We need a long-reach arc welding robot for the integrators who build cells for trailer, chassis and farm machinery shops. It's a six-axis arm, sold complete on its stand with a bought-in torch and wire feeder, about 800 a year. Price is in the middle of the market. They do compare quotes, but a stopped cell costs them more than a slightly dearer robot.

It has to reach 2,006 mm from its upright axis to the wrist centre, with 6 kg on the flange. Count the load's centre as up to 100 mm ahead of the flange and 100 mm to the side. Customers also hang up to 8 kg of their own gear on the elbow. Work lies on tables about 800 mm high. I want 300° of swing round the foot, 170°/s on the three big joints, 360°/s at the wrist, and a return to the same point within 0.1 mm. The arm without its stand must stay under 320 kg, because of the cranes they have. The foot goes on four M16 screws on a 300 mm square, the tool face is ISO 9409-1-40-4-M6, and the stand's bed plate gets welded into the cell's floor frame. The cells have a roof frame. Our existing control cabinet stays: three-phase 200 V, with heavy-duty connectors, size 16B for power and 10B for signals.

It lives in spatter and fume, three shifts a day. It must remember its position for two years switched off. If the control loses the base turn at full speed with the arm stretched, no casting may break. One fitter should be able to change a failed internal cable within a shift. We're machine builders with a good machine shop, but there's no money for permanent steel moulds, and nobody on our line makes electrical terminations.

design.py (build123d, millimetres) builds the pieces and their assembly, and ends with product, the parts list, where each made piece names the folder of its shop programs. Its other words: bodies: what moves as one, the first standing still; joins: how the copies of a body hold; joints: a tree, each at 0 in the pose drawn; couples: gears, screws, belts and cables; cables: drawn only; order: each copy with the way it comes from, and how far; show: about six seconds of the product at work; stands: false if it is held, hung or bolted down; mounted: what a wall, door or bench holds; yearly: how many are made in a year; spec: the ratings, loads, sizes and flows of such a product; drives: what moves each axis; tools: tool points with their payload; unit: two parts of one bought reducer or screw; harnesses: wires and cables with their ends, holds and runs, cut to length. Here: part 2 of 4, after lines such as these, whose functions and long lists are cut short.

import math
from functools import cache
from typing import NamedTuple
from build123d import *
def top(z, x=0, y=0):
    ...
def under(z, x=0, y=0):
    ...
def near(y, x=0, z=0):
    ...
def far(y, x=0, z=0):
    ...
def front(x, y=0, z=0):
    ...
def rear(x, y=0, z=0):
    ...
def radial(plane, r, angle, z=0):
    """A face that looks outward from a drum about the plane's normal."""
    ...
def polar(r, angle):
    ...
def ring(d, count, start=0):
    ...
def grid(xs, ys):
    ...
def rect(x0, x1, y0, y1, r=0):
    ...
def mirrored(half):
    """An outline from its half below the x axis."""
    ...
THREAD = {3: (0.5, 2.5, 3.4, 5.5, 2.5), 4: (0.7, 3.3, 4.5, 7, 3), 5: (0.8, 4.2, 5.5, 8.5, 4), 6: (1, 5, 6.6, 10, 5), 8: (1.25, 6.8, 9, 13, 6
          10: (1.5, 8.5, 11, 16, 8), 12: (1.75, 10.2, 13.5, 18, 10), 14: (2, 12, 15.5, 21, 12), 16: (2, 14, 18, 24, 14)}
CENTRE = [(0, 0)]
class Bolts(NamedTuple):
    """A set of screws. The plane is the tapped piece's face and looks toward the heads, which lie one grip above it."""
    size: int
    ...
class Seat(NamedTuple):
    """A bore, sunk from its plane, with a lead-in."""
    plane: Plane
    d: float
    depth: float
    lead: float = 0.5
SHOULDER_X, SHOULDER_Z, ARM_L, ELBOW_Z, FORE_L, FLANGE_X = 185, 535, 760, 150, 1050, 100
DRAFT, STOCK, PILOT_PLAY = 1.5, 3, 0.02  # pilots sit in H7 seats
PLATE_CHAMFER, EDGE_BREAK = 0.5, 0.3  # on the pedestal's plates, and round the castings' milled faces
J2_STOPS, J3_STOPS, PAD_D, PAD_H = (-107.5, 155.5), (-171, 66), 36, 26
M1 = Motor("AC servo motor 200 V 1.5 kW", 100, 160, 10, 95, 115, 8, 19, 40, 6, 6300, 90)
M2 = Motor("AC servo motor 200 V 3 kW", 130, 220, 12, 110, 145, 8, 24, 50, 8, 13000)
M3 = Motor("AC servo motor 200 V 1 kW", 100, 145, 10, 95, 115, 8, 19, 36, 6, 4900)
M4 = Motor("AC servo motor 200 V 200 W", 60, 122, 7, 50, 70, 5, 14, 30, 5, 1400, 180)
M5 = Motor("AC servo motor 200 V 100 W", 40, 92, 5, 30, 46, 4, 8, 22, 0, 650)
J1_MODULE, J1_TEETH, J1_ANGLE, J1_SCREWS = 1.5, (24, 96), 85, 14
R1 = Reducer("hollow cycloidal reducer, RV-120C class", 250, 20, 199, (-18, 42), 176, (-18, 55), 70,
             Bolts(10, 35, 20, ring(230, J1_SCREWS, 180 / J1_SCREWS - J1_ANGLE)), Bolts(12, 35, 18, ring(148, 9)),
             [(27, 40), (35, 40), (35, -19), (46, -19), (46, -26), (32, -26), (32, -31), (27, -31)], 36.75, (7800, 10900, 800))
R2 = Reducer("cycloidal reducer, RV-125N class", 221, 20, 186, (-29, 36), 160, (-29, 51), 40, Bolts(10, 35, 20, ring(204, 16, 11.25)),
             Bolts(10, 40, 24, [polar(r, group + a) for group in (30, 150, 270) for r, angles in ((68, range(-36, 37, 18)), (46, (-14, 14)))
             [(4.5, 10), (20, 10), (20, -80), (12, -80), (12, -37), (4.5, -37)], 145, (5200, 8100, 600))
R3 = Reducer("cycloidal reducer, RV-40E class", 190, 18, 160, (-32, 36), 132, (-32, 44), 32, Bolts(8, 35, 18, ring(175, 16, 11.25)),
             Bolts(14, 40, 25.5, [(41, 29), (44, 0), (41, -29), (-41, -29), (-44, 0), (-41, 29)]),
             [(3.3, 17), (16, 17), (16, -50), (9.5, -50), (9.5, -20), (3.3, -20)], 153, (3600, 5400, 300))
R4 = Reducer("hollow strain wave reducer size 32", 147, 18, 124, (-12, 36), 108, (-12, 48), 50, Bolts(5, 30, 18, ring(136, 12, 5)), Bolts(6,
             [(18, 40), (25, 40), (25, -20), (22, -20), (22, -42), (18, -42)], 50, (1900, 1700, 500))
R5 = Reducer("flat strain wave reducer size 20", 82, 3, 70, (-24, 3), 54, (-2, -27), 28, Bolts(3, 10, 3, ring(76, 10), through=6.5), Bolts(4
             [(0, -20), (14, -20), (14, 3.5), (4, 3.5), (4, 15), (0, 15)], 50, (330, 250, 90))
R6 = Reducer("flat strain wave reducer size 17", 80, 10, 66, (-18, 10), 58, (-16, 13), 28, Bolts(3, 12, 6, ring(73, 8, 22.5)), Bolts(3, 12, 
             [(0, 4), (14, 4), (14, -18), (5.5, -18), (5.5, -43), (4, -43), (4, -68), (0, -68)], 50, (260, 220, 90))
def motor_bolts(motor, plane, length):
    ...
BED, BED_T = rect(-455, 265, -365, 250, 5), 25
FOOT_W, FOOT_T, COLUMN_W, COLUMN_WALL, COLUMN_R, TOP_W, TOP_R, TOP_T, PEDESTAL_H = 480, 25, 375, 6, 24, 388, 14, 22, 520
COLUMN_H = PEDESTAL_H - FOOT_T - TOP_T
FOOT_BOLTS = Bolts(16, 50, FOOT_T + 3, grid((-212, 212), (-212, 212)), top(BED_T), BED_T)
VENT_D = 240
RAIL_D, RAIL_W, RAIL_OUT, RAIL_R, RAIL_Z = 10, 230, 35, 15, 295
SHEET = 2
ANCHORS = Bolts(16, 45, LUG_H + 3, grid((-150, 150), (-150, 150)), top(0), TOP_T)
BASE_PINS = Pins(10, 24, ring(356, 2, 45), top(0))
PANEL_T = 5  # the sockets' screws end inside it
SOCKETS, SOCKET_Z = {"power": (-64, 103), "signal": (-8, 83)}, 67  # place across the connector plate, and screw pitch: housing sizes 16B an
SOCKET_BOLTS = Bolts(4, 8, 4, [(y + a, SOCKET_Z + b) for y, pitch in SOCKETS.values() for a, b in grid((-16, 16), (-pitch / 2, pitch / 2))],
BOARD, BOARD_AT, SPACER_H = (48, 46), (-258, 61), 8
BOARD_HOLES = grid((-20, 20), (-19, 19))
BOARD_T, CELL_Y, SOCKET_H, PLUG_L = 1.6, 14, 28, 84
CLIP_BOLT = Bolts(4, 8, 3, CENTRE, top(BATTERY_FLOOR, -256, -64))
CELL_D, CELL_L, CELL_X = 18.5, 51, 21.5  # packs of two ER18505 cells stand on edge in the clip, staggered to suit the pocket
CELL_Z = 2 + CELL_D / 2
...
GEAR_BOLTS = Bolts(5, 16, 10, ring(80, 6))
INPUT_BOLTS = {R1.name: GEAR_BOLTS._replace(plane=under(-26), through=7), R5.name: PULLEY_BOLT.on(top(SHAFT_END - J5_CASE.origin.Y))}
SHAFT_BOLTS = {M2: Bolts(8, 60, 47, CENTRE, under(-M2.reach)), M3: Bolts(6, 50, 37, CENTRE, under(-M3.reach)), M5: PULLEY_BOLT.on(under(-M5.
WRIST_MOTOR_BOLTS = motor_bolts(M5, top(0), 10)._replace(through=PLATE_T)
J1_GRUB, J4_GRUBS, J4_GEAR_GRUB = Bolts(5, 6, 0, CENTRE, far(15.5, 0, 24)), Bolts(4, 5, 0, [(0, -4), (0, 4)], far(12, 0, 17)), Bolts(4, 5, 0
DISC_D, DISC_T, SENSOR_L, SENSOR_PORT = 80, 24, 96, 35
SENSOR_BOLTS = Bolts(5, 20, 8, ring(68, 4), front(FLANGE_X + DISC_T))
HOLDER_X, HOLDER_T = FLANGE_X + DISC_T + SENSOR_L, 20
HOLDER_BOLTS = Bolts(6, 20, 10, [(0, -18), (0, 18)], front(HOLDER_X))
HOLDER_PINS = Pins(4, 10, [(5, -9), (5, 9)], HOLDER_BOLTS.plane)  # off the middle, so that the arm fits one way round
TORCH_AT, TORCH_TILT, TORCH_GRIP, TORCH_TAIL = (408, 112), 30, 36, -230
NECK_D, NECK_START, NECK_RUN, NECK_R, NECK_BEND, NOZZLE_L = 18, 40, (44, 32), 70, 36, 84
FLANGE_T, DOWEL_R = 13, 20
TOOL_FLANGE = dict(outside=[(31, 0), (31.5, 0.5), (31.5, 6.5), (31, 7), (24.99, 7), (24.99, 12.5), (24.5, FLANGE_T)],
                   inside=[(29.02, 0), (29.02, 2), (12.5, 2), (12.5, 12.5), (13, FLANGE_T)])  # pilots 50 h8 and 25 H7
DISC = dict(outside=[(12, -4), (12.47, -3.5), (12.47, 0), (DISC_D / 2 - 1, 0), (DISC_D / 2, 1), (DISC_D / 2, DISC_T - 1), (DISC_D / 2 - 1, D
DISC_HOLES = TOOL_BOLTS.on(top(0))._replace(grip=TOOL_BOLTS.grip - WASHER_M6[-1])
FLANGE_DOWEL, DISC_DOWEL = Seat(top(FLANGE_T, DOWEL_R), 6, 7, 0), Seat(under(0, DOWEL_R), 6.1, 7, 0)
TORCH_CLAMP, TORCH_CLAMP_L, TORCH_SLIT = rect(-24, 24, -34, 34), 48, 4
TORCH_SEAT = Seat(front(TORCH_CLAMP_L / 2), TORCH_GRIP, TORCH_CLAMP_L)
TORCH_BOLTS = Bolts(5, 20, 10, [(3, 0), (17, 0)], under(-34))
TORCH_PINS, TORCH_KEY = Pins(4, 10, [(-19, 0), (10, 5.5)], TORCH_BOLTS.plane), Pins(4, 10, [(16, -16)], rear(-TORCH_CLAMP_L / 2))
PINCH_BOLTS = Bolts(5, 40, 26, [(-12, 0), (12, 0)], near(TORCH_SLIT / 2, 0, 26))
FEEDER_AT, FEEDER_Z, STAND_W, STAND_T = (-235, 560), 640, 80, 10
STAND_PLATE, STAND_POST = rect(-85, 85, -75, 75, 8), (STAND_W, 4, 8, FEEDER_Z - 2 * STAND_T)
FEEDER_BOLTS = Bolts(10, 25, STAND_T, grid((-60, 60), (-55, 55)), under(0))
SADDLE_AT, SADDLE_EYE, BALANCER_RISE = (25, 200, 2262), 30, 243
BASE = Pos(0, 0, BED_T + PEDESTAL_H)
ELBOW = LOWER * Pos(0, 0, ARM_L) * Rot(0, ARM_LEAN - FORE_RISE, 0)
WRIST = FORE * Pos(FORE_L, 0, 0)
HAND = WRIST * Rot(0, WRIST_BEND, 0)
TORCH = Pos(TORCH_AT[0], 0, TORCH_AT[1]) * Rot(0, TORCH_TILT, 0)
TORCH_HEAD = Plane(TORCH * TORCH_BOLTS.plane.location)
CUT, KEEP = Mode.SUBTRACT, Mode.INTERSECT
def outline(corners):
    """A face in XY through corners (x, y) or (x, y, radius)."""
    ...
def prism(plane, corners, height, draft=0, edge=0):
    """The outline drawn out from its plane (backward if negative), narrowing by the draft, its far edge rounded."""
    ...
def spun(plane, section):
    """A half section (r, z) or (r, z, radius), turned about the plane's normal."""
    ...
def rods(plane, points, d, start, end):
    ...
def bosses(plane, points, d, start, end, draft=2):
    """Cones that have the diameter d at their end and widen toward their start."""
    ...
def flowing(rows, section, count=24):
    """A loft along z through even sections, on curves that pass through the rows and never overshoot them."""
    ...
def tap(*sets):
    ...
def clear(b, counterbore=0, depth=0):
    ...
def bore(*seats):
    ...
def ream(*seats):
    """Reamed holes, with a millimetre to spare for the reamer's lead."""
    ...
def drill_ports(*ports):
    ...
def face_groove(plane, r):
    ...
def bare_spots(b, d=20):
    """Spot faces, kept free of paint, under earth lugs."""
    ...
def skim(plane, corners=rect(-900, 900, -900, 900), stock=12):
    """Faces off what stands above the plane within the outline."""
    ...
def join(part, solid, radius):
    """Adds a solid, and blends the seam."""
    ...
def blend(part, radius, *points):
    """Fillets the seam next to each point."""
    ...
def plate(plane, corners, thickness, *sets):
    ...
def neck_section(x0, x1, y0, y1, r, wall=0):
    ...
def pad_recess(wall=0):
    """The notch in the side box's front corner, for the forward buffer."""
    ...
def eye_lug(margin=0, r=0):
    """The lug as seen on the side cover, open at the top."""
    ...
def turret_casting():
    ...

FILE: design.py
@cache
def turret_core():
    """Motor room, side box, neck and J1 gear chamber."""
    with BuildPart() as part:
        add(prism(top(SKIRT_Z + 2), TOWER_ROOM, 225))
        add(spun(top(0), [(0, 170), (SKIRT_R - 16, 170), (SKIRT_R - 16, 235, 60), (SKIRT_R + 11, 330, 60), (SKIRT_R + 11, 430), (0, 430)]), mode=KEEP)
        add(prism(near(SIDE_BACK), SIDE_ROOM, SIDE_BACK - SIDE_Y + STOCK) - pad_recess(11))
        add(prism(near(-50), SIDE_WINDOW, 45))
        add(flowing([(205, *NECK[0][1:]), *NECK[1:4], (430, 89, 286, -70, 48, 30)], lambda *row: neck_section(*row, 12), 9) - rods(J2_CASE, CENTRE, 2 * EAR_R - 8, -90, 40))
        add(prism(front(40), NECK_WINDOW, 70))
        add([spun(top(0), [(0, 190), (DOME_R, 190), (DOME_R, DOME_Z, 8), (0, DOME_Z)]), prism(top(DOME_Z), rect(-48, 76, 40, 160, 12), -35)], mode=CUT)
        add([prism(J1_MOTOR.offset(STOCK), rect(-53, 70, -53, 70, 20), -16), *rods(J1_SEAL.plane, CENTRE, 90, -13, STOCK)], mode=CUT)
        for b in (*TOWER_BOLTS, SIDE_BOLTS, BLANK_BOLTS, *TURRET_PADS, EYES[1]):
            add(rods(b.plane, b.points, 2 * b.size + 6, -b.drill_depth - 8, 70 if b in (*TOWER_BOLTS, EYES[1]) else STOCK), mode=CUT)
        add(rods(SIDE_BOLTS.plane, SIDE_RIBS, 2 * SIDE_BOLTS.size + 6, SIDE_Y - SIDE_BACK, 0), mode=CUT)
        add(prism(near(SIDE_Y - STOCK), eye_lug(8, 8), -28), mode=CUT)
        add([prism(TURRET_CLAMP.offset(STOCK), rect(-22, 22, -10, 20, 4), -70), prism(Plane(TOWER_CLIP.plane.origin), rect(-10, 10, -22, 10, 8), -28)], mode=CUT)
        add(prism(TURRET_CLAMP.offset(STOCK), rect(-27, 27, 0, 30), CLAMP_H + 4))
        add(spun(top(0), [(0, 167), (96, 167), (96, 187), (80, 187), (80, 214, 2), (27, 214), (27, J1_PAD_Z + 4), (0, J1_PAD_Z + 4)]))
        add(rods(J1_MOTOR, CENTRE, 46, -47, 4) + rods(J1_MOTOR, CENTRE, M1.pilot - 6, -STOCK, 4))
    return part.part


@cache
def ear_core():
    return spun(far(0, SHOULDER_X, SHOULDER_Z), [(0, -79), (108, -79), (108, -45), (90, -45), (90, -13), (80, -13), (80, 21, 8), (52, 21), (52, 48), (0, 48)])


def make_turret():
    with BuildPart() as part:
        add(turret_casting())
        add([turret_core(), ear_core()], mode=CUT)
        add(rods(J1_CASE, CENTRE, 300, 0, STOCK), mode=CUT)
        extrude(near(SIDE_Y) * (outline(square(900, 0)) - outline(eye_lug(1))), 2 * STOCK, mode=CUT)
        skim(TURRET_CLAMP, CLAMP_POCKET, CLAMP_H)
        skim(HOIST_EYE.plane)
        add([prism(J1_MOTOR, J1_PAD, STOCK), *rods(J1_SEAL.plane, CENTRE, 90, 0, STOCK)], mode=CUT)
        add(rods(J2_SEATS[0].plane, CENTRE, 2 * EAR_R, 0, 5) + rods(J2_MOTOR, CENTRE, J2_FACE, 0, 10), mode=CUT)
        bore(J1_SEAT, J1_PILOT, J1_SEAL, *J2_SEATS, J2_PILOT, J2_WAY)
        tap(R1.case_bolts.on(J1_CASE), R2.case_bolts.on(J2_CASE), J1_MOTOR_BOLTS, J2_MOTOR_BOLTS, SIDE_BOLTS, BLANK_BOLTS, *TOWER_BOLTS, *EYES)
        tap(*TURRET_PADS, HOIST_EYE, TURRET_POSTS, TOWER_POSTS, TOWER_CLIP, CLAMP_BOLTS.on(TURRET_CLAMP))
        drill_ports(INLETS[1], INLETS[2])
        ream(*TURRET_ZEROS)
    return part.part


COVER_BEND_R = 2


def cap_bolts(clamp):
    return CAP_BOLTS.on(clamp.offset(CLAMP_H))


def make_motor_cover():
    rise, skew, r = TOWER_HIGH - TOWER_LOW, SHEET * math.tan(math.radians(22.5)), COVER_BEND_R
    section = [(-220, TOWER_LOW), (TOWER_STEP, TOWER_LOW, r + SHEET), (TOWER_STEP + rise, TOWER_HIGH, r), (80, TOWER_HIGH), (80, TOWER_HIGH + SHEET),
               (TOWER_STEP + rise - skew, TOWER_HIGH + SHEET, r + SHEET), (TOWER_STEP - skew, TOWER_LOW + SHEET, r), (-220, TOWER_LOW + SHEET)]
    with BuildPart() as part:
        extrude(near(0) * outline(section), 200, both=True)
        extrude(top(TOWER_LOW) * outline(TOWER), 60, mode=KEEP)
        for b in (*TOWER_BOLTS, EYES[1]):
            clear(b)
    return part.part


def make_side_cover():
    with BuildPart() as part:
        add(plate(SIDE_BOLTS.plane, SIDE_BOX, SHEET, SIDE_BOLTS, cap_bolts(TURRET_CLAMP)))
        skim(SIDE_BOLTS.plane, eye_lug(2.5, 3))
    return part.part


def make_blanking_plate():
    return plate(BLANK_BOLTS.plane, rect(117, 197, 205, 281, 4), SHEET, BLANK_BOLTS)


# ================================================================ lower arm
def arm_section(w, outer, inner, bevel):
    half = [(w - 1.5, inner, 6), (w, ARM_PARTING), (w - 2.5, outer + 1.8 * bevel, bevel), (w - 2.5 - bevel, outer, 3)]
    return half + [(-x, y, *r) for x, y, *r in half[::-1]]


def channel_section(w, floor):
    return [(-w - 3, -200), (w + 3, -200), (w, floor, 10), (-w, floor, 10)]


@cache
def arm_casting():
    with BuildPart() as part:
        add(flowing(ARM, arm_section, 32))
        for z, (r, inner, rim) in ((0, HUB2), (ARM_L, HUB3)):
            add(spun(far(0, 0, z), [(0, inner + STOCK), (r - 1, inner + STOCK, 3), (r, ARM_PARTING), (r - 1.5, rim, 11), (0, rim)]))
        add(flowing(CHANNEL, channel_section), mode=CUT)
        for z, r, floor in ((0, 87, -117), (ARM_L, 68, -97)):
            add(spun(far(0, 0, z), [(0, floor), (r, floor, 5), (r + 3, -200), (0, -200)]), mode=CUT)
        add(bosses(ARM_BOLTS.plane, ARM_BOLTS.points, 18, -66, 2))
        add(bosses(ARM_EARTH.plane, CENTRE, 16, -4, 2))
        for b in ARM_PADS:  # a lug behind each buffer
            add(prism(Plane(b.plane.location * front(-32).location), rect(-20, 20, -28, 0, 4), 54, DRAFT, 3))
        add(prism(ARM_MOUNT.plane.offset(-6), rect(-35, 35, -30, 30, 10), 6, 20))
        for dish, clamp in zip(ARM_DISHES, ARM_CLAMPS):
            add([*bosses(dish.plane, CENTRE, HUB_BOSS_D + 4, -4, 0, 10), prism(clamp.offset(-4), CLAMP_PAD, 6, 5)])
        add(prism(ZERO_BOLTS.plane, rect(-13, 13, -32, 32, 6), -22))
    return part.part


@cache
def arm_core():
    w, y0, y1, z0, z1 = ARM_ROOM
    with BuildPart() as part:
        add(flowing([(z0, y1), (300, y1 + 1), (470, y1 + 13), (z1, y1 + 13)], lambda y: rect(-w, w, y0, y, 8), 10))
        for z in ARM_WINDOWS:
            add(prism(near(y0 + 2), rect(-36, 36, z - 55, z + 55, 30), 40, 3))
    return part.part


def make_lower_arm():
    with BuildPart() as part:
        add(arm_casting())
        add(arm_core(), mode=CUT)
        skim(near(ARM_FACE))
        for seat, hub in zip(ARM_SEATS, (HUB2, HUB3)):
            add(rods(seat.plane, CENTRE, 2 * hub[0] + 4, 0, STOCK + 1), mode=CUT)
        bore(*ARM_SEATS, *bare_spots(ARM_EARTH))
        for dish, clamp in zip(ARM_DISHES, ARM_CLAMPS):
            add(spun(dish.plane, rect(HUB_BOSS_D / 2, dish.d / 2, -dish.depth, 0)), mode=CUT)
            skim(clamp, CLAMP_PAD)
            tap(CLAMP_BOLTS.on(clamp))
        for holes, n in zip(HUB_HOLES, (2, 3)):
            clear(holes)
            face_groove(*FACE_SEALS[n])
        tap(ARM_BOLTS, *ARM_PADS, ZERO_BOLTS, ARM_EARTH, ARM_MOUNT, JACK_BOLT)
        drill_ports(OUTLETS[2], OUTLETS[3])
        ream(*ARM_ZEROS)
    return part.part


def make_arm_cover():
    return plate(ARM_BOLTS.plane, ARM_COVER, SHEET, ARM_BOLTS, *map(cap_bolts, ARM_CLAMPS))


def make_zero_plate():
    return plate(ZERO_BOLTS.plane, rect(-11, 11, -30, 30, 4), SHEET, ZERO_BOLTS)


# ================================================================ elbow
def barrel():
    x0, x1 = BARREL_X
    gland_pad = rods(ELBOW_WAY.plane, CENTRE, GLAND_D + 9, -STOCK, 0)
    return spun(front(0, 0, ELBOW_Z), [(0, x0 - STOCK), (BARREL_R, x0 - STOCK, 5), (BARREL_R, x1 - 22, 3), (BARREL_R + 4, x1 - 18, 3), (BARREL_R + 4, x1 + STOCK), (0, x1 + STOCK)]) + gland_pad


@cache
def elbow_casting():
    with BuildPart() as part:
        add([prism(near(0), WEB, -WEB_Y[0], DRAFT, 4), prism(near(0), WEB, -WEB_Y[1], DRAFT, 3)])
        add([prism(near(0), HOOD_BLOCK, STOCK - HOOD_Y, BLOCK_DRAFT), prism(near(0), HOOD_BLOCK, -40, DRAFT, 10)])
        add(spun(far(0), [(0, 31), (86, 31, 6), (88, WEB_Y[1]), (0, WEB_Y[1])]), mode=CUT)
        add(barrel())
        add(prism(top(BRACKET_Z + 2), rect(179, 226, -40, 27, 6), -12))
        add(prism(far(BARREL_R - 4, 232, ELBOW_Z - 10), rect(-17, 17, -10, 10, 5), 8, 10, 2))
        blend(part, 10, (287, -88, 150))
        for y, z in ring(2 * BARREL_R - 2, 4):  # ribs behind the collar
            add(spun(front(BARREL_X[1], y, ELBOW_Z + z), [(0, -30), (9, -30, 7), (9, STOCK), (0, STOCK)]))
    return part.part


@cache
def web_core():
    """The pocket in the web's back, and the room for the J4 motor."""
    with BuildPart() as part:
        add(prism(near(WEB_Y[1]), WEB_POCKET, WEB_Y[1] - WEB_Y[0] - 10, DRAFT, 4) - bosses(far(0), CENTRE, 196, -60, 50, DRAFT))
        add(prism(near(WEB_Y[1]), [(-60, 124, 12), (BARREL_X[0] - STOCK, 98, 12), (BARREL_X[0] - STOCK, 330, 12), (-60, 330, 12)], WEB_Y[1] - WEB_LOW, DRAFT, 6))
        add(barrel(), mode=CUT)
    return part.part


@cache
def elbow_core():
    """Cable chamber, and the J4 gear chamber ahead of its bulkhead."""
    with BuildPart() as part:
        add(spun(front(0, 0, ELBOW_Z), [(0, 182), (79, 182, 6), (79, BULKHEAD[0], 6), (13, BULKHEAD[0]), (13, 265), (59, 265), (59, 313), (71, 313), (71, 333), (0, 333)]))
        add(prism(near(10), HOOD_WINDOW, -HOOD_Y + STOCK + 10))
        add([*rods(TUNNEL.plane, CENTRE, TUNNEL_D, -TUNNEL.depth - 1, 0), prism(ELBOW_POSTS.plane, rect(-9, 9, -9, 25, 8), -53)], mode=CUT)
    return part.part


@cache
def j3_core():
    return spun(far(0), [(0, -62), (93, -62), (93, -31), (77, -31), (77, 3), (70, 3), (70, 9), (44, 9), (44, 31), (0, 31)])


J4_PAD = rect(-33, 70, -33, 70, 10)

def make_elbow_housing():
    with BuildPart() as part:
        add(elbow_casting())
        add([elbow_core(), j3_core(), web_core()], mode=CUT)
        skim(near(HOOD_Y))
        skim(front(BARREL_X[1]))
        skim(top(BRACKET_Z))
        add(prism(front(*J4_MOTOR.origin), J4_PAD, -2 * STOCK), mode=CUT)
        bore(*J3_SEATS, J3_RECESS, J3_PILOT, *J4_SEATS, J4_BEARING, J4_PILOT, TUNNEL, ELBOW_WAY)
        add(rods(J4_SEAT_RING, CENTRE, SEAT_GROOVE_D, -SEAT_GROOVE_W / 2, SEAT_GROOVE_W / 2), mode=CUT)
        tap(ELBOW_POSTS, R3.case_bolts.on(J3_CASE), R4.case_bolts.on(J4_CASE), J3_MOTOR_BOLTS, J4_MOTOR_BOLTS, COLLAR_BOLTS, HOOD_BOLTS, BRACKET_BOLTS, CLAMP_BOLTS.on(HOOD_CLAMP))
        drill_ports(INLETS[3], INLETS[4], OUTLETS[4], ELBOW_ZERO)
        ream(*COLLAR_PINS.tight)
    return part.part


def snout_outline(half, start, end, r):
    """A strip in the hood's plane, along the harness's way in."""
    return [(p.X, p.Z, r) for p in (SNOUT.from_local_coords((0, v, -u)) for u, v, _ in rect(start, end, -half, half))]


HOOD_PARTING = near(HOOD_Y + 2)


def hood_snout():
    return prism(HOOD_PARTING, snout_outline(37, -45, 108, 33), HOOD_Y + 2 - SNOUT_TOP, 3, 28)


@cache
def hood_casting():
    with BuildPart() as part:
        add(hood_snout())
        skim(SNOUT, stock=50)
        add(prism(HOOD_PARTING, HOOD_BOX, HOOD_T + 2, 3, 2))
        join(part, prism(HOOD_PARTING, HOOD, HOOD_Y + 2 - HOOD_TOP, 7, 6), 4)
    return part.part


@cache
def hood_core():
    with BuildPart() as part:
        add(prism(HOOD_PARTING, HOOD_ROOM, HOOD_Y - 3 - HOOD_TOP, 7, 3))
        add(prism(HOOD_PARTING, snout_outline(32, -35, 103, 28), HOOD_Y - 3 - SNOUT_TOP, 3, 23))
    return part.part


def make_cable_hood():
    with BuildPart() as part:
        add(hood_casting())
        add(hood_core(), mode=CUT)
        skim(far(HOOD_Y))
        clear(HOOD_BOLTS, HOOD_SPOT_D, HOOD_T)
    return part.part


BRACKET_Y, BRACKET_KNEE, BRACKET_FALL, BRACKET_L, BRACKET_R = (-41, 44), 168, 7, 160, 8
BRACKET_SKIRT = [(0, 0), (0, 8), (18, 20, 3), (30, 18, 3), (34, 51, 3), (66, 53, 3), (134, 9), (134, 0)]  # from the tail forward, and down
BRACKET_LOAD = Bolts(8, 20, BRACKET_T, grid((25, 125), (-22, 28)), top(BRACKET_R))  # for the equipment
BRACKET_TAIL = Pos(BRACKET_KNEE, 0, BRACKET_Z - BRACKET_R) * Rot(0, -BRACKET_FALL, 0) * Pos(-BRACKET_L, 0, 0)


def make_equipment_bracket():
    """A shelf behind the elbow, folded down along its near edge."""
    (y0, y1), t, bend = BRACKET_Y, BRACKET_T, BRACKET_R
    with BuildPart() as tail:
        extrude(top(bend) * outline(rect(0, BRACKET_L, y0, y1)), t)
        revolve(near(y0) * outline(rect(0, BRACKET_SKIRT[-1][0], bend, bend + t)), Axis((0, y0, 0), (1, 0, 0)), 90)
        extrude(near(y0 - bend) * outline([(x, -z, *r) for x, z, *r in BRACKET_SKIRT]), t)
        extrude(top(bend, BRACKET_SKIRT[-1][0], y0) * outline(rect(0, t, 0, t)), t, mode=CUT)  # bend relief
        clear(BRACKET_LOAD)
    with BuildPart() as part:
        extrude(top(BRACKET_Z) * outline([(BRACKET_KNEE, y0), (BRACKET_NOSE, y0, 6), (BRACKET_NOSE, y1, 6), (BRACKET_KNEE, y1)]), t)
        revolve(front(BRACKET_KNEE) * outline(rect(y0, y1, BRACKET_Z, BRACKET_Z + t)), Axis((BRACKET_KNEE, 0, BRACKET_Z - bend), (0, -1, 0)), BRACKET_FALL)
        add(BRACKET_TAIL * tail.part)
        clear(BRACKET_BOLTS)
    return part.part


# ================================================================ forearm
COLLAR = dict(outside=[(88, 0), (88, 44), (84, 48)], inside=[(74, 0), (74, 18), (67, 18), (67, 38), (75, 38), (75, 47.5), (75.5, 48)])
SEAL_SLEEVE = dict(outside=[(TRACK_D / 2 - 1.5, 0), (TRACK_D / 2, 2.5), (TRACK_D / 2, TRACK_L)], inside=[(ROOT_D / 2 - 0.04, 0), (ROOT_D / 2 - 0.04, TRACK_L - 1), (ROOT_D / 2 + 0.6, TRACK_L)])


def turned(shape):
    """A turned body from its outside and its bore, both listed with z rising."""
    outside = shape["outside"]
    inside = shape.get("inside") or [(0, outside[0][1]), (0, outside[-1][1])]
    revolve(Plane.XZ * outline(outside + inside[::-1]), Axis.Z)


def make_seal_collar():
    with BuildPart() as part:
        turned(COLLAR)
        clear(COLLAR_BOLTS.on(top(0)), 8, 12)
        ream(*COLLAR_PINS.on(top(0)).sliding)
        drill_ports(*COLLAR_PORTS)
    return part.part


def make_seal_sleeve():
    with BuildPart() as part:
        turned(SEAL_SLEEVE)
    return part.part


@cache
def tube_casting():
    x0, x1 = TUBE_X
    return spun(front(0), [(0, x0 - STOCK), (TUBE_R, x0 - STOCK), (TUBE_R, x1 - BAND_L - 2), (BAND_R, x1 - BAND_L), (BAND_R, x1 + 7), (0, x1 + 7)])


@cache
def tube_core():
    (x0, x1), r = TUBE_X, TUBE_R - TUBE_WALL
    room = spun(front(0), [(0, x0 - STOCK), (35, x0 - STOCK), (35, x0 + 18), (57, x0 + 18, 3), (57, x0 + 34, 20), (r, x0 + 54, 20), (r, x1 - 45, 20), (MOUTH_R, x1 - 24, 6), (MOUTH_R, x1 + 7), (0, x1 + 7)])
    return room - prism(TUBE_LUG, rect(17, 60, -7, 7, 6), -17)


TUBE_SEAT = Seat(rear(TUBE_X[0]), R4.out_d + PILOT_PLAY, J4_OUT.origin.X - TUBE_X[0])


def make_forearm_tube():
    x0, x1 = TUBE_X
    with BuildPart() as part:
        add(tube_casting())
        add(tube_core(), mode=CUT)
        skim(rear(x0))
        skim(front(x1 + 4))
        add(spun(front(x0), [(ROOT_D / 2 - 1, 0), (80, 0), (80, ROOT_L), (ROOT_D / 2, ROOT_L), (ROOT_D / 2, 1)]), mode=CUT)
        add(spun(front(x1), [(SPIGOT_D / 2, 0), (80, 0), (80, 4), (SPIGOT_D / 2 - 0.5, 4), (SPIGOT_D / 2, 3.5)]), mode=CUT)
        bore(TUBE_SEAT, *bare_spots(TUBE_EARTH, 16))
        add(rods(J4_OUT, CENTRE, 104, ROOT_HOLES.grip, 16), mode=CUT)
        clear(ROOT_HOLES)
        tap(WRIST_BOLTS, TUBE_POSTS, TUBE_EARTH)
        ream(*WRIST_PINS.tight, TUBE_ZERO)
    return part.part


@cache
def support_casting():
    side = mirrored([(WRIST_ROOT + 45, -36, 6), (WRIST_ROOT + 82, -WRIST_H - 1, 60), (WRIST_H + 1, -WRIST_H - 1, WRIST_H)])
    with BuildPart() as part:
        add(prism(near(0), side, WRIST_Y + 2, 1.2, 3))
        mirror(about=Plane.XZ)
        add(prism(top(-60), mirrored([(WRIST_ROOT + 40, -26), (WRIST_ROOT + 76, -WRIST_Y - 4), (60, -WRIST_Y - 4)]), 120), mode=KEEP)
        add(spun(front(WRIST_ROOT), [(0, -STOCK), (BAND_R, -STOCK), (BAND_R, 16, 8), (51, 48, 20), (44, 84), (0, 84)]))
        for way in (1, -1):
            add(prism(near(way * (WRIST_Y + 2)), WRIST_WINDOW, way * (WRIST_Y + 2), DRAFT), mode=CUT)
        for b in PLATE_BOLTS:
            add(bosses(b.plane, [(x, 1.1 * z) for x, z in b.points], 18, -MOTOR_Y, 2))
        for b in COVER_BOLTS:
            add(bosses(b.plane, [(x, 0.97 * z) for x, z in b.points[:4]], 11, -WRIST_Y, 1, 1.5))
    return part.part


@cache
def fork_core():
    """The gap between the cheeks; a lip on either side chamfers their inner edges."""
    half = WRIST_H - FORK_CHAMFER
    cheek = mirrored([(FORK_X, -half), (half, -half, half - 1)])
    with BuildPart() as part:
        add(prism(near(-FORK_Y), rect(FORK_X + FORK_R, 80, -60, 60), 2 * FORK_CHAMFER))
        add(prism(near(-FORK_Y), cheek, 2 * FORK_CHAMFER, -45), mode=CUT)
        mirror(about=Plane.XZ)
        add(support_casting(), mode=KEEP)
        add(prism(top(-60), rect(FORK_X, 80, -FORK_Y, FORK_Y, FORK_R), 120))
    return part.part


@cache
def cone_core():
    return spun(front(WRIST_ROOT), [(0, -STOCK), (48, -STOCK), (48, 16, 8), (36, 48, 20), (30, 96), (0, 96)])


SUPPORT_SEAT = Seat(rear(WRIST_ROOT), SPIGOT_D + PILOT_PLAY, 5)
# The spigot centres the wrist; the dowel only clocks it, in a slot that points at the axis
PIN_SLOT_W, PIN_SLOT_L, PIN_SLOT_DEPTH = WRIST_PINS.size + PILOT_PLAY, 6, 6
PIN_SLOT = (Plane(WRIST_HOLES.plane.location * Rot(0, 0, WRIST_PIN_ANGLE) * under(0, WRIST_PIN_R).location),
            rect(-PIN_SLOT_L / 2, PIN_SLOT_L / 2, -PIN_SLOT_W / 2, PIN_SLOT_W / 2, PIN_SLOT_W / 2))
PLATE_POCKET = rect(-26.5, 26.5, -40, 40, 6)


def make_wrist_support():
    with BuildPart() as part:
        add(support_casting())
        add([fork_core(), cone_core()], mode=CUT)
        skim(rear(WRIST_ROOT))
        for b in COVER_BOLTS:
            skim(b.plane, rect(WRIST_ROOT + 55, 60, -60, 60))
        for b in PLATE_BOLTS:
            skim(b.plane, PLATE_POCKET, WRIST_Y - MOTOR_Y)
        bore(SUPPORT_SEAT, *CHEEK_SEATS["far"], *CHEEK_SEATS["near"])
        clear(WRIST_HOLES)
        add(prism(*PIN_SLOT, -PIN_SLOT_DEPTH), mode=CUT)
        ream(CHEEK_ZERO)
        # the screw pockets run out through the cone, so that cutter and key reach them
        add(rods(front(WRIST_ROOT + WRIST_HOLES.grip), [polar(SCALLOP_R, a) for a in WRIST_ANGLES], SCALLOP_D, 0, SCALLOP_L), mode=CUT)
        tap(R5.case_bolts.on(J5_CASE), *PLATE_BOLTS, *COVER_BOLTS)
    return part.part


@cache
def wrist_cover_casting():
    height = COVER_Y - WRIST_Y
    with BuildPart() as part:
        add(prism(top(-2), COVER_EDGE, 6, 3))
        add(prism(top(4), mirrored([(-316, -27, 14), (-303, -44, 14), (45, -44, 43)]), height - 4, 42, 3))
        add(bosses(top(4), COVER_POINTS, 11, 0, 12, -4), mode=CUT)
    return part.part


def wrist_cover_core():
    return prism(top(-2), COVER_ROOM, COVER_Y - WRIST_Y - 1, 22, 3)


def make_wrist_cover():
    with BuildPart() as part:
        add(wrist_cover_casting())
        add(wrist_cover_core(), mode=CUT)
        skim(under(0))
        clear(COVER_BOLTS[0].on(top(0)))
    return part.part


def make_cover_gasket():
    with BuildPart() as part:
        extrude(outline(COVER_EDGE) - outline(COVER_ROOM), GASKET_T)
        clear(COVER_BOLTS[0].on(top(0)))
    return part.part


@cache
def body_casting():
    with BuildPart() as part:
        add(spun(far(0), [(0, -BODY_Y - 2), (BODY_R - 1, -BODY_Y - 2, 3), (BODY_R + 0.2, 0), (BODY_R - 1, BODY_Y + 2, 3), (0, BODY_Y + 2)]))
        add(rods(front(0), CENTRE, 2 * SNOUT_R - 0.6, 0, J6_CASE.origin.X + 2))
    return part.part


@cache
def body_core():
    with BuildPart() as part:
        add(spun(far(0), [(0, -BODY_Y - 2), (22, -BODY_Y - 2), (22, 12), (14, 12), (14, 25.5), (34, 25.5), (34, BODY_Y + 2), (0, BODY_Y + 2)]))
        add(spun(front(0), [(0, 50), (30, 50, 3), (30, J6_CASE.origin.X + 2), (0, J6_CASE.origin.X + 2)]))
    return part.part


def make_wrist_body():
    with BuildPart() as part:
        add(body_casting())
        add(body_core(), mode=CUT)
        for plane in (near(-BODY_Y), far(BODY_Y), J6_CASE):
            skim(plane)
        for seats in BODY_SEATS.values():
            bore(*seats)
        clear(R5.out_bolts.on(J5_OUT))
        tap(R6.case_bolts.on(J6_CASE), HOUSING_BOLTS)
        drill_ports(INLETS["mitre"], OUTLETS["mitre"])
        ream(*BODY_ZEROS)
    return part.part


# ================================================================ gears, pulleys and shafts
def toothed(module, teeth, start, end):
    """Cuts involute teeth of 20 degrees, the first on +x."""
    pitch = module * teeth / 2
    base, tip, root = pitch * math.cos(math.radians(20)), pitch + module + 0.2, pitch - 1.25 * module

    def half_gap(r):
        roll = lambda q: math.tan(math.acos(min(base / q, 1))) - math.acos(min(base / q, 1))
        return math.degrees((math.pi * module / 2 + BACKLASH) / (2 * pitch) + roll(r) - roll(pitch))

    left, right = ([polar(r, 180 / teeth + side * half_gap(r)) for r in (root, pitch, tip)] for side in (-1, 1))
    gap = Face(Wire([Edge.make_three_point_arc(*left), Edge.make_line(left[2], right[2]), Edge.make_three_point_arc(*right), Edge.make_line(right[0], left[0])]))
    add([Pos(0, 0, start) * Rot(0, 0, 360 * k / teeth) * Solid.extrude(gap, (0, 0, end - start)) for k in range(teeth)], mode=CUT)


def grub_hole(b):
    add(rods(b.plane, b.points, b.size, -b.length - 2, 8), mode=CUT)


@cache
def parallel_key():
    """It lies along z, with its bottom on x = 0."""
    with BuildPart() as part:
        with BuildSketch(front(0)):
            SlotOverall(KEY_L, KEY_W, rotation=90)
        extrude(amount=KEY_W)
    return part.part


def key_place(r, z):
    return Pos(r - KEY_SUNK, 0, z)


def keyseat(r, z):
    add(prism(front(r - KEY_SUNK, 0, z), rect(-KEY_W / 2, KEY_W / 2, -KEY_L / 2, KEY_L / 2, KEY_W / 2), KEY_W), mode=CUT)


def keyway(r, length):
    add(prism(top(0), rect(0, r + KEY_WAY, -KEY_W / 2, KEY_W / 2), length), mode=CUT)


def make_j1_pinion():
    with BuildPart() as part:
        turned(J1_PINION)
        toothed(J1_MODULE, J1_TEETH[0], *J1_PINION["teeth"])
        add(prism(top(0), rect(0, KEYWAY_TO, -M1.key / 2, M1.key / 2), 30), mode=CUT)
        grub_hole(J1_GRUB)
    return part.part


def make_j1_gear():
    with BuildPart() as part:
        turned(J1_GEAR)
        toothed(J1_MODULE, J1_TEETH[1], *J1_GEAR["teeth"])
        clear(GEAR_BOLTS, 10, 8)
    return part.part


def make_j4_pinion():
    with BuildPart() as part:
        turned(J4_PINION)
        bore(J4_PINION_BORE)
        skim(*J4_KEY_SLOT)
        toothed(J4_MODULE, J4_TEETH[0], *J4_PINION["teeth"])
        grub_hole(J4_GRUBS)
    return part.part


def make_j4_gear():
    with BuildPart() as part:
        turned(J4_GEAR)
        toothed(J4_MODULE, J4_TEETH[1], *J4_GEAR["teeth"])
        keyway(J4_GEAR["inside"][0][0], J4_GEAR["inside"][-1][1])
        grub_hole(J4_GEAR_GRUB)
    return part.part


def pulley_r(teeth):
    return teeth * BELT_PITCH / (2 * math.pi) - 0.38


def pulley_blank(teeth):
    r, (low, high) = round(pulley_r(teeth), 2), PULLEY_RIM
    return dict(outside=[(5.2, 0), (5.2, 0.5), (8, 0.5), (8, low), (r + 2, low), (r + 2, high), (r, high), (r, PULLEY_L)], inside=[(4.3, 0), (4, 0.3), (4, PULLEY_L)])


def pulley_section(teeth):
    """Round grooves that run into the rim on a tip radius."""
    r = round(pulley_r(teeth), 2)
    a, b, c = r - GROOVE_DEPTH + GROOVE_R, r - TIP_R, GROOVE_R + TIP_R
    spread = math.degrees(math.acos((a * a + b * b - c * c) / (2 * a * b)))
    groove, tip, rim = Vector(a, 0), Vector(polar(b, spread)), Vector(polar(r, spread))
    flank = groove + (tip - groove) * (GROOVE_R / c)
    crest = tip + (flank + rim - 2 * tip).normalized() * TIP_R
    across = lambda p: (p.X, -p.Y)
    arcs = [map(across, (rim, crest, flank)), (across(flank), (r - GROOVE_DEPTH, 0), flank), (flank, crest, rim), (rim, polar(r, 180 / teeth), polar(r, 360 / teeth - spread))]
    pitch = [Edge.make_three_point_arc(*arc) for arc in arcs]
    return Face(Wire([edge.rotate(Axis.Z, 360 * k / teeth) for k in range(teeth) for edge in pitch]))


@cache
def make_pulley(teeth=PULLEY_TEETH[0]):
    """The belt runs between the pulley's flange and its washer."""
    with BuildPart() as part:
        turned(pulley_blank(teeth))
        extrude(top(PULLEY_RIM[1]) * (outline(square(50, 0)) - pulley_section(teeth)), PULLEY_L, mode=CUT)
        keyway(4, PULLEY_L)
    return part.part


def make_pulley_washer():
    return sleeve(THREAD[PULLEY_BOLT.size][2], PULLEY_WASHER[0], 0, PULLEY_WASHER[1])


def make_large_pulley():
    return make_pulley(PULLEY_TEETH[1])


def flat(r, start, end):
    """A flat for set screws on a shaft, on its +y side."""
    add(prism(top(start), rect(-r, r, r - FLAT, r + 1), end - start), mode=CUT)


def make_cross_shaft():
    with BuildPart() as part:
        turned(CROSS_SHAFT)
        keyseat(4, PULLEY_Y + PULLEY_L / 2)
        tap(PULLEY_BOLT.on(top(SHAFT_END)))
        bore(MITRE_PIN)
    return part.part


def make_bevel_housing():
    with BuildPart() as part:
        turned(BEVEL_HOUSING)
        clear(HOUSING_BOLTS.on(top(-HOUSING_BOLTS.plane.origin.Y)))
    return part.part


def cable_tube(d, inside, start, end, collar):
    """A press seat up to a collar, then a ground track with the seal's lead-in to DIN 3760."""
    r, b, seat, length = d / 2, inside / 2, collar - start, end - start
    return dict(outside=[(r - 0.4, 0), (r + 0.04, 1), (r + 0.04, seat), (r + 2, seat), (r + 2, seat + 3), (r - 0.01, seat + 3), (r - 0.01, length - 4), (r - 1.8, length)],
                inside=[(b + 0.5, 0), (b, 0.5), (b, length - 0.5), (b + 0.5, length)])


def make_j1_tube():
    with BuildPart() as part:
        turned(cable_tube(*J1_TUBE))
    return part.part


def make_j4_tube():
    with BuildPart() as part:
        turned(cable_tube(*J4_TUBE))
    return part.part


def make_motor_plate():
    with BuildPart() as part:
        with BuildSketch():
            RectangleRounded(42, 76, 5)
            Circle(M5.pilot / 2 + 0.15, mode=CUT)
            with Locations(*PLATE_BOLTS[0].points):
                SlotCenterToCenter(2 * BELT_TAKE_UP, 5.5, mode=CUT)
        extrude(amount=-PLATE_T)
        tap(WRIST_MOTOR_BOLTS)
    return part.part


def clamp_half(section, *threads):
    """Two screws draw the cap down solid on the block and the block on the casting, which squeezes the jacket's cuff, and the liner on the harness behind it."""
    with BuildPart() as part:
        add(prism(near(CLAMP_SPAN[1]), section, CLAMP_SEATS[1].depth))
        bore(*CLAMP_SEATS)
        clear(CLAMP_BOLTS, 10, CLAMP_H)
        for b in threads:
            tap(b)
    return part.part


def make_cable_clamp():
    return clamp_half(CLAMP_BLOCK)


def make_clamp_cap():
    return clamp_half(CLAMP_CAP, CAP_BOLTS)


def make_snout_cap():
    return clamp_half(SNOUT_CAP)


# ================================================================ flange and torch mount
def make_tool_flange():
    with BuildPart() as part:
        turned(TOOL_FLANGE)
        clear(R6.out_bolts.on(top(2)), 6, 6)
        tap(TOOL_BOLTS.on(top(FLANGE_T)))
        ream(FLANGE_DOWEL)
    return part.part


def make_insulating_disc():
    with BuildPart() as part:
        turned(DISC)
        clear(DISC_HOLES, 13, DISC_T)
        tap(SENSOR_BOLTS.on(top(DISC_T)))
        bore(DISC_DOWEL)
    return part.part


def torch_arm_outline():
    head = [(24, -44), (24, -34), (-24, -34), (-24, -44)]
    on_torch = lambda x, z, *r: ((TORCH * Pos(x, 0, z)).position.X, (TORCH * Pos(x, 0, z)).position.Z, *r)
    x = HOLDER_X
    return [(x, 28), (x, -28), (x + 10, -28), (x + 10, -9, 3), (x + 72, -9, 40), on_torch(-6, -44, 3), *(on_torch(*p) for p in head), (x + 66, 9, 24), (x + 10, 9, 3), (x + 10, 28)]


def make_torch_arm():
    with BuildPart() as part:
        extrude(near(0) * outline(torch_arm_outline()), HOLDER_T / 2, both=True)
        clear(HOLDER_BOLTS)
        clear(TORCH_BOLTS.on(TORCH_HEAD))
        ream(*HOLDER_PINS.sliding, *TORCH_PINS.on(TORCH_HEAD).sliding)
    return part.part


def make_torch_clamp():
    with BuildPart() as part:
        extrude(front(0) * outline(TORCH_CLAMP), TORCH_CLAMP_L / 2, both=True)
        bore(TORCH_SEAT)
        add(prism(top(0), rect(-30, 30, -TORCH_SLIT / 2, TORCH_SLIT / 2), 40), mode=CUT)
        tap(TORCH_BOLTS, PINCH_BOLTS)
        clear(PINCH_BOLTS)
        ream(*TORCH_PINS.tight, *TORCH_KEY.tight)
    return part.part


# ================================================================ pedestal and feeder stand
def square(w, r):
    return rect(-w / 2, w / 2, -w / 2, w / 2, r)


def make_bed_plate():
    with BuildPart() as part:
        extrude(outline(BED), BED_T)
        chamfer(part.edges().group_by(Axis.Z)[-1], PLATE_CHAMFER)
        tap(FOOT_BOLTS)
    return part.part


def make_pedestal_foot():
    with BuildPart() as part:
        extrude(outline(square(FOOT_W, 12)), FOOT_T)
        chamfer(part.edges().group_by(Axis.Z)[-1], PLATE_CHAMFER)
        clear(FOOT_BOLTS.on(top(0)))
        Cylinder(VENT_D / 2, 2 * FOOT_T, mode=CUT)
    return part.part


def make_pedestal_top():
    with BuildPart() as part:
        extrude(outline(square(TOP_W, TOP_R)), -TOP_T)
        chamfer(part.edges().filter_by(Plane.XY), PLATE_CHAMFER)
        tap(ANCHORS)
        ream(*BASE_PINS.tight)
        Cylinder(VENT_D / 2, 2 * TOP_T, mode=CUT)
    return part.part


def box_tube(w, wall, r, length):
    with BuildPart() as part:
        with BuildSketch():
            RectangleRounded(w, w, r)
            RectangleRounded(w - 2 * wall, w - 2 * wall, r - wall, mode=CUT)
        extrude(amount=length)
    return part.part


def make_pedestal_column():
    return box_tube(COLUMN_W, COLUMN_WALL, COLUMN_R, COLUMN_H)

def make_cable_rail():
    with BuildPart() as part:
        with BuildLine():
            FilletPolyline((0, -RAIL_W / 2), (-RAIL_OUT, -RAIL_W / 2), (-RAIL_OUT, RAIL_W / 2), (0, RAIL_W / 2), radius=RAIL_R)
        with BuildSketch(front(0, -RAIL_W / 2)):
            Circle(RAIL_D / 2)
        sweep()
    return part.part


def make_stand_post():
    return box_tube(*STAND_POST)


def make_stand_plate():
    return plate(top(0), STAND_PLATE, STAND_T, FEEDER_BOLTS.on(top(0)))


# ================================================================ bought parts
@cache
def screw(size, length):
    _, _, _, head, key = THREAD[size]
    with BuildPart() as part:
        turned(dict(outside=[(size / 2 - 0.4, -length), (size / 2, 0.4 - length), (size / 2, 0), (head / 2, 0), (head / 2, 0.9 * size), (head / 2 - 0.1 * size, size)]))
        add(prism(top(size), ring(key / math.cos(math.pi / 6), 6), -0.55 * size), mode=CUT)
    return part.part


@cache
def button_screw():
    with BuildPart() as part:
        turned(dict(outside=[(1.15, -6), (1.5, -5.64), (1.5, 0), (2.85, 0), (2.85, 0.25), (2.6, 0.66), (1.3, 1.65)]))
        add(prism(top(1.65), ring(2.3, 6), -1), mode=CUT)
    return part.part


@cache
def sleeve(inside, outside, start, end):
    with BuildPart() as part:
        turned(dict(outside=[(outside / 2, start), (outside / 2, end)], inside=[(inside / 2, start), (inside / 2, end)]))
    return part.part


def inner_ring(name):
    d, shoulder, _, width = BEARINGS[name]
    return sleeve(d, shoulder, 0, width)


def outer_ring(name):
    _, shoulder, d, width = BEARINGS[name]
    return sleeve(shoulder + 0.06, d, 0, width)


def lip_seal(d, outside, width):
    r, o = d / 2, outside / 2
    t = min(2, (o - r) / 4)
    with BuildPart() as part:
        add(spun(top(0), [(o, 0), (o, -width), (o - t, -width), (o - t, -t), (r + 1.5 * t, -t), (r + 1.25 * t, t / 2 - width), (r, t / 2 - width), (r, t - width), (r + t / 2, 0)]))
    return part.part


def o_ring(radius, cord=2):
    with BuildPart() as part:
        Torus(radius, cord / 2)
    return part.part


def case_ring(reducer):
    return o_ring(reducer.pilot / 2 - 0.6)


@cache
def grease_nipple():
    with BuildPart() as part:
        turned(dict(outside=[(3, -6), (3, 3), (2.4, 5), (2.4, 6.5), (3.25, 8), (2.2, 10.5)]))
        extrude(outline(ring(8, 6)), 3)
    return part.part


def motor_outline(m):
    w, c = m.frame / 2, m.circle / math.sqrt(2) - m.frame / 2 - THREAD[m.screw][3] * 0.75
    return [(w, c), (c, w), (-c, w), (-w, c), (-w, -c), (-c, -w), (c, -w), (w, -c)]


def motor_sockets(m):
    """The mouths of the power socket and the encoder socket."""
    return front(0.6 * m.frame, 0, 0.5 * m.length), radial(top(0), 0.45 * m.frame, m.encoder_turn, 0.91 * m.length)


@cache
def stator(m):
    with BuildPart() as part:
        extrude(outline(square(m.frame, m.frame / 8)), m.flange)
        extrude(outline(motor_outline(m)), 0.62 * m.length)
        add(rods(top(0), CENTRE, m.pilot, -2.5, 0) + rods(motor_sockets(m)[0], CENTRE, 6 + m.frame / 6, -m.frame / 5, 0))
        add(rods(top(0), CENTRE, m.shaft + 0.1, -3, m.length) + rods(top(0), CENTRE, m.frame / 2 + 1, m.flange + 4.95, 0.55 * m.length + 0.05), mode=CUT)
        clear(motor_bolts(m, top(0), 0))
    return part.part


@cache
def brake(m):
    with BuildPart() as part:
        add(prism(top(0.62 * m.length), motor_outline(m), 0.2 * m.length, 0, m.frame / 40))
        add(rods(top(0), CENTRE, m.shaft + 0.1, 0, m.length), mode=CUT)
    return part.part


@cache
def encoder(m):
    with BuildPart() as part:
        add(spun(top(0), [(0, 0.82 * m.length), (0.38 * m.frame, 0.82 * m.length), (0.37 * m.frame, m.length, m.frame / 25), (0, m.length)]))
        add(rods(motor_sockets(m)[1], CENTRE, 8 + m.frame / 14, -m.frame / 5, 0))
        add(rods(top(0), CENTRE, m.shaft + 0.1, 0, 0.9 * m.length + 1), mode=CUT)
    return part.part


@cache
def rotor(m):
    with BuildPart() as part:
        add(rods(top(0), CENTRE, m.shaft, -m.reach, 0.9 * m.length) + rods(top(0), CENTRE, m.frame / 2, m.flange + 5, 0.55 * m.length))
        if m.key:
            add(prism(top(2 - m.reach), rect(0, m.shaft / 2 + 2.5, 0.02 - m.key / 2, m.key / 2 - 0.02), m.reach - 10))
        else:
            shoulder = MOTOR_Y - PULLEY_Y
            add(rods(top(0), CENTRE, 11, shoulder, -3))
            keyseat(m.shaft / 2, shoulder - PULLEY_L / 2)
        if m in SHAFT_BOLTS:
            tap(SHAFT_BOLTS[m])
    return part.part


def bearing_land(r, play):
    """The output's running face, with the shoulder of the main bearing."""
    low, high = sorted(r.out)
    middle, radius = (max(low, r.case[0]) + min(high, r.case[1])) / 2, r.out_d / 2 + play
    return [(radius, middle - 3 - play), (radius + 2, middle - 3 - play), (radius + 2, middle + 3 + play), (radius, middle + 3 + play)]


def reducer_case(r):
    (back, nose), pilot, inside = r.case, r.pilot / 2, r.out_d / 2 + 0.05
    with BuildPart() as part:
        add(spun(top(0), [(inside, back), *bearing_land(r, 0.05), (inside, nose), (pilot, nose), (pilot, back + 0.5), (pilot - 0.5, back)]))
        add(spun(top(0), rect(pilot - 1, r.flange_d / 2, 0, r.flange_t)))
        clear(r.case_bolts, 6 * (r.case_bolts.grip < r.flange_t), r.flange_t)
        if r in (R1, R2, R3, R4):
            add(spun(top(O_RING_Z), rect(pilot - 1.6, pilot + 1, -1.35, 1.35)), mode=CUT)
        if r is R5:
            add(spun(top(0), rect(r.bore / 2 + 0.05, pilot, 0, r.flange_t)))
    return part.part


def output_bolts(r):
    return r.out_bolts.on(top(r.out[1]) if r.out[1] > r.out[0] else under(r.out[1]))


def reducer_output(r):
    (low, high), radius, inside = sorted(r.out), r.out_d / 2, r.bore / 2 + 0.05
    with BuildPart() as part:
        add(spun(top(0), [(inside, low), (radius, low), *bearing_land(r, 0), (radius, high), (inside, high)]))
        add(spun(top(sum(r.out) / 2), rect(inside - 1, inside + 1, -2.05, 2.05)), mode=CUT)
        if r is R5:
            add(sleeve(2 * inside, J5_SPIGOT[0], low - J5_SPIGOT[1], low))
        tap(output_bolts(r))
    return part.part


def reducer_input(r, motor=None):
    """With a motor: the loose input gear that rides on its shaft, and comes out with it."""
    with BuildPart() as part:
        add(spun(top(0), r.shaft))
        if not motor:
            add(spun(top(sum(r.out) / 2), rect(r.bore / 2 - 1, r.bore / 2 + 1, -2, 2)))  # the input's bearing
        ends = sorted(z for _, z in r.shaft)
        if motor:
            add(prism(top(ends[0]), rect(0, motor.shaft / 2 + 2.8, -motor.key / 2, motor.key / 2), motor.reach - 7), mode=CUT)
        elif r is R4:
            flat(22, ends[0], ends[0] + 21)
            keyseat(22, ends[0] + J4_HUB)
        elif r is R5:
            keyseat(4, PULLEY_Y + PULLEY_L / 2 - J5_CASE.origin.Y)
        elif r is R6:
            bore(MITRE_PIN._replace(plane=Plane(Pos(0, 0, -J6_CASE.origin.X) * MITRE_PIN.plane.location)))
        if r.name in INPUT_BOLTS:
            tap(INPUT_BOLTS[r.name])
    return part.part


def belt(span, teeth):
    """From a small pulley at x = -span to one of so many teeth at the origin."""
    r0, r1 = pulley_r(PULLEY_TEETH[0]), pulley_r(teeth)
    lean = 90 + math.degrees(math.asin((r1 - r0) / span))

    def loop(back):
        big = [polar(r1 + back, a) for a in (-lean, 0, lean)]
        small = [Vector(*polar(r0 + back, a)) - Vector(span, 0) for a in (lean, 180, -lean)]
        return Wire([Edge.make_three_point_arc(*big), Edge.make_line(big[2], small[0]), Edge.make_three_point_arc(*small), Edge.make_line(small[2], big[0])])

    with BuildPart() as part:
        extrude(Face(loop(1.2), [loop(0)]), BELT_W, dir=(0, 0, 1))
    return part.part


@cache
def mitre_gear():
    """Module 1, 20 teeth; the apex of the pitch cone is the origin."""
    heel = [(10 + h * math.sqrt(0.5), side * w, 10 - h * math.sqrt(0.5)) for side in (1, -1) for h, w in ((-1.4, 0.82), (-0.6, 0.82), (0, 0.72), (0.5, 0.53), (0.95, 0.3))[::side]]
    tooth = Solid.make_loft([Wire.make_polygon([Vector(p) * k for p in heel]) for k in (0.72, 1)], True)
    with BuildPart() as part:
        turned(dict(outside=[(6.55, 7.85), (9.1, 10.9), (8, 12), (8, 25.5), (5.2, 25.5), (5.2, 26)], inside=[(4, 7.85), (4, 26)]))
        add([Rot(0, 0, 18 * k) * tooth for k in range(20)])
        bore(MITRE_PIN)
    return part.part


@cache
def eye_bolt():
    with BuildPart() as part:
        turned(dict(outside=[(6, -20), (6, 0), (15, 0), (15, 4), (9, 9)]))
        with Locations((0, 0, 28)):
            Torus(20, 5, rotation=(90, 0, 0))
    return part.part


@cache
def stop_pad():
    with BuildPart() as part:
        turned(dict(outside=[(4, -10), (4, 0), (PAD_D / 2, 0), (PAD_D / 2 - 1, PAD_H, 4)]))
    return part.part


@cache
def hex_post(size, stud, across, height, tapped=0):
    with BuildPart() as part:
        extrude(outline(ring(across / math.cos(math.pi / 6), 6)), height)
        add(rods(top(0), CENTRE, size, -stud, 0))
        if tapped:
            add(rods(top(height), CENTRE, size, -tapped, 0), mode=CUT)
    return part.part


@cache
def grommet(hole, inside, flange):
    """A soft bush, 0.4 over its hole."""
    r = hole / 2 + 0.2
    with BuildPart() as part:
        turned(dict(outside=[(r, -10), (r, 0), (flange / 2, 0), (flange / 2, 2.5)], inside=[(inside / 2, -10), (inside / 2, 2.5)]))
    return part.part


@cache
def clamp_liner():
    """0.4 over its seat; its flanges cover the seat's edges."""
    r, half = LINER_D / 2 + 0.2, -CLAMP_SPAN[0]
    with BuildPart() as part:
        add(spun(far(0, 0, CLAMP_AXIS), mirrored([(LINER_BORE / 2, -half - 2, 1.5), (r + 2, -half - 2), (r + 2, -half), (r, -half)])))
    return part.part


@cache
def cable_gland():
    with BuildPart() as part:
        turned(dict(outside=[(GLAND_D / 2, -10), (GLAND_D / 2, 2), (17, 2), (17, 22, 4)]))
        add(prism(top(0), [(*p, 3) for p in ring(36 / math.cos(math.pi / 6), 6)], 8))
        add(rods(top(0), CENTRE, GLAND_BORE, -10, 22), mode=CUT)
    return part.part


@cache
def harness_clip():
    with BuildPart() as part:
        extrude(outline(rect(-7.5, CLIP_EYE[0], -7.5, 7.5, 3)), BASE_CLIP.grip)
        add(spun(near(0, *CLIP_EYE), rect(CLIP_BORE / 2, CLIP_EYE[1] - 0.1, -9, 9, 1)))
        clear(BASE_CLIP.on(top(0)))
    return part.part


def port_cap():
    with BuildPart() as part:
        turned(dict(outside=[(9.6, -14), (10.4, -PANEL_T - 0.1), (10, -PANEL_T - 0.1), (10, 0), (17, 0), (16, 22, 4)], inside=[(8.8, -14), (8.8, 19), (0, 19), (0, 22)]))
    return part.part


def socket(name):
    half = SOCKETS[name][1] / 2
    with BuildPart() as part:
        extrude(outline(rect(-21.5, 21.5, -half - 5, half + 5, 4)), 4)
        extrude(outline(rect(-21.5, 21.5, 5 - half, half - 5, 5)), SOCKET_H)
        extrude(outline(rect(-17, 17, 9.5 - half, half - 9.5, 3)), -10)
        clear(SOCKET_BOLTS._replace(points=grid((-16, 16), (-half, half)), plane=top(0)))
    return part.part


def plug(name):
    half = SOCKETS[name][1] / 2
    with BuildPart() as part:
        add(prism(top(0), rect(-21.5, 21.5, 5 - half, half - 5, 10), PLUG_L - 24, 2, 6))
        add(prism(top(PLUG_L - 24), ring(36, 6, 30), 8))
        add(spun(top(PLUG_L - 16), [(0, 0), (15, 0), (15, 16, 5), (0, 16)]))
    return part.part


@cache
def cell():
    """Two cells in one sleeve; the lead leaves the upper one at z = 0."""
    with BuildPart() as part:
        add(rods(top(0), [(0, 0), (0, CELL_D)], CELL_D, -CELL_L, 0) + [prism(top(0), rect(-6, 6, 0, CELL_D), -CELL_L)])
    return part.part


def make_battery_board():
    with BuildPart() as part:
        extrude(outline(rect(-BOARD[0] / 2, BOARD[0] / 2, -BOARD[1] / 2, BOARD[1] / 2)), BOARD_T)
        add(rods(top(0), BOARD_HOLES, 3.2, 0, BOARD_T), mode=CUT)
    return part.part


def cell_clip():
    with BuildPart() as part:
        extrude(outline(rect(-10, 10, -24.5, 24.5)), 14)
        add(rods(front(0, 0, CELL_Z), [(-CELL_Y, 0), (CELL_Y, 0)], CELL_D, -10, 10), mode=CUT)
        clear(CLIP_BOLT.on(top(0)), 8, 12)
    return part.part


def shock_sensor():
    with BuildPart() as part:
        turned(dict(outside=[(39, 0), (39, 8), (29, 8), (29, 36), (37, 42), (37, 74), (32, 80), (27, 80), (29, 83), (27, 86), (30, 88), (30, SENSOR_L)]))
        add(rods(top(8), SENSOR_BOLTS.points, 10, 0, SENSOR_L), mode=CUT)
        add(prism(far(30, 0, 58), rect(-12, 12, -14, 14, 4), 18).rotate(Axis.Z, SENSOR_PORT))
        clear(SENSOR_BOLTS.on(top(0)))
        tap(HOLDER_BOLTS.on(top(SENSOR_L)))
        bore(*HOLDER_PINS.on(top(SENSOR_L)).tight)
    return part.part


def torch_body():
    r = TORCH_GRIP / 2
    with BuildPart() as part:
        add(spun(front(0), [(3, TORCH_TAIL), (16, TORCH_TAIL), (20, -185), (27, -178, 4), (27, -60, 10), (23, -45), (26, -42), (26, -TORCH_CLAMP_L / 2), (r, -TORCH_CLAMP_L / 2),
                            (r, 25), (15, 27), (15, NECK_START), (3, NECK_START)]))
        bore(*TORCH_KEY.sliding)
    return part.part


def torch_neck():
    knee = NECK_START + NECK_RUN[0]
    with BuildPart() as part:
        with BuildLine(Plane.XZ):
            Line((NECK_START, 0), (knee, 0))
            bend = JernArc((knee, 0), (1, 0), NECK_R, -NECK_BEND)
            Line(bend @ 1, bend @ 1 + (bend % 1) * NECK_RUN[1])
        with BuildSketch(front(NECK_START)):
            Circle(NECK_D / 2)
            Circle(3, mode=CUT)
        sweep()
    return part.part


def gas_nozzle():
    with BuildPart() as part:
        turned(dict(outside=[(11, 0), (13.5, 3), (13.5, 55), (9, NOZZLE_L)], inside=[(4, 0), (4, 20), (11, 20), (11, 55), (7.5, NOZZLE_L)]))
    return part.part


def contact_tip():
    return sleeve(1.4, 8, 0, NOZZLE_L - 1)


def feeder():
    with BuildPart() as part:
        add(prism(top(0), rect(-75, 75, -70, 70, 8), 330, 0, 6))
        add(prism(front(75), rect(-60, 60, 20, 300, 12), 90, 0, 8))
        add(rods(near(-70, 20, 130), CENTRE, 110, 0, 22) + rods(top(300, 125), CENTRE, 40, 0, 40) + rods(near(-60, 120, 250), CENTRE, 34, 0, 20))
        tap(FEEDER_BOLTS)
    return part.part


def balancer():
    """Drum, hanger, rope and hook; the origin is in the saddle's eye."""
    with BuildPart() as part:
        add(spun(near(0, -20, BALANCER_RISE), [(0, -22), (14, -22), (14, -18), (56, -18, 10), (56, 18, 10), (14, 18), (14, 22), (6, 22), (6, 27, 2), (0, 27)]))
        add(rods(top(0), CENTRE, 7, 22, BALANCER_RISE) + rods(top(0), CENTRE, 22, 120, 150) + rods(top(BALANCER_RISE), CENTRE, 20, 0, 110))
        with Locations((0, 0, 12)):
            Torus(12, 3, rotation=(0, 90, 0))
    return part.part


def saddle():
    with BuildPart() as part:
        add(spun(front(0), [(14.5, -38), (21, -38), (19, 0), (21, 38), (14.5, 38)]))
        add(prism(near(3), [(-30, 17), (30, 17), (8, SADDLE_EYE + 9, 6), (-8, SADDLE_EYE + 9, 6)], 6))
        add(rods(near(3, 0, SADDLE_EYE), CENTRE, 7, 0, 6), mode=CUT)
    return part.part


# ================================================================ where everything lies
def at(frame, plane, turn=0, lift=0):
    return frame * plane.location * Pos(0, 0, lift) * Rot(0, 0, turn)


def spots(frame, b, lift=None):
    return [frame * b.plane.location * Pos(x, y, b.grip if lift is None else lift) for x, y in b.points]


FLOOR, STAND = Location(), Pos(*FEEDER_AT)
MOTORS = {1: (M1, at(BASE, J1_MOTOR, 180)), 2: (M2, at(BASE, J2_MOTOR, 90)), 3: (M3, at(ELBOW, J3_MOTOR, 0)), 4: (M4, at(ELBOW, J4_MOTOR, -90)),
          5: (M5, at(WRIST, J5_MOTOR, 180)), 6: (M5, at(WRIST, J6_MOTOR, 180))}
REDUCERS = {1: (R1, at(BASE, J1_CASE)), 2: (R2, at(BASE, J2_CASE)), 3: (R3, at(ELBOW, J3_CASE)), 4: (R4, at(ELBOW, J4_CASE)), 5: (R5, at(WRIST, J5_CASE)), 6: (R6, at(HAND, J6_CASE))}
MOTOR_AT, CASE_AT = ({n: place for n, (_, place) in units.items()} for units in (MOTORS, REDUCERS))
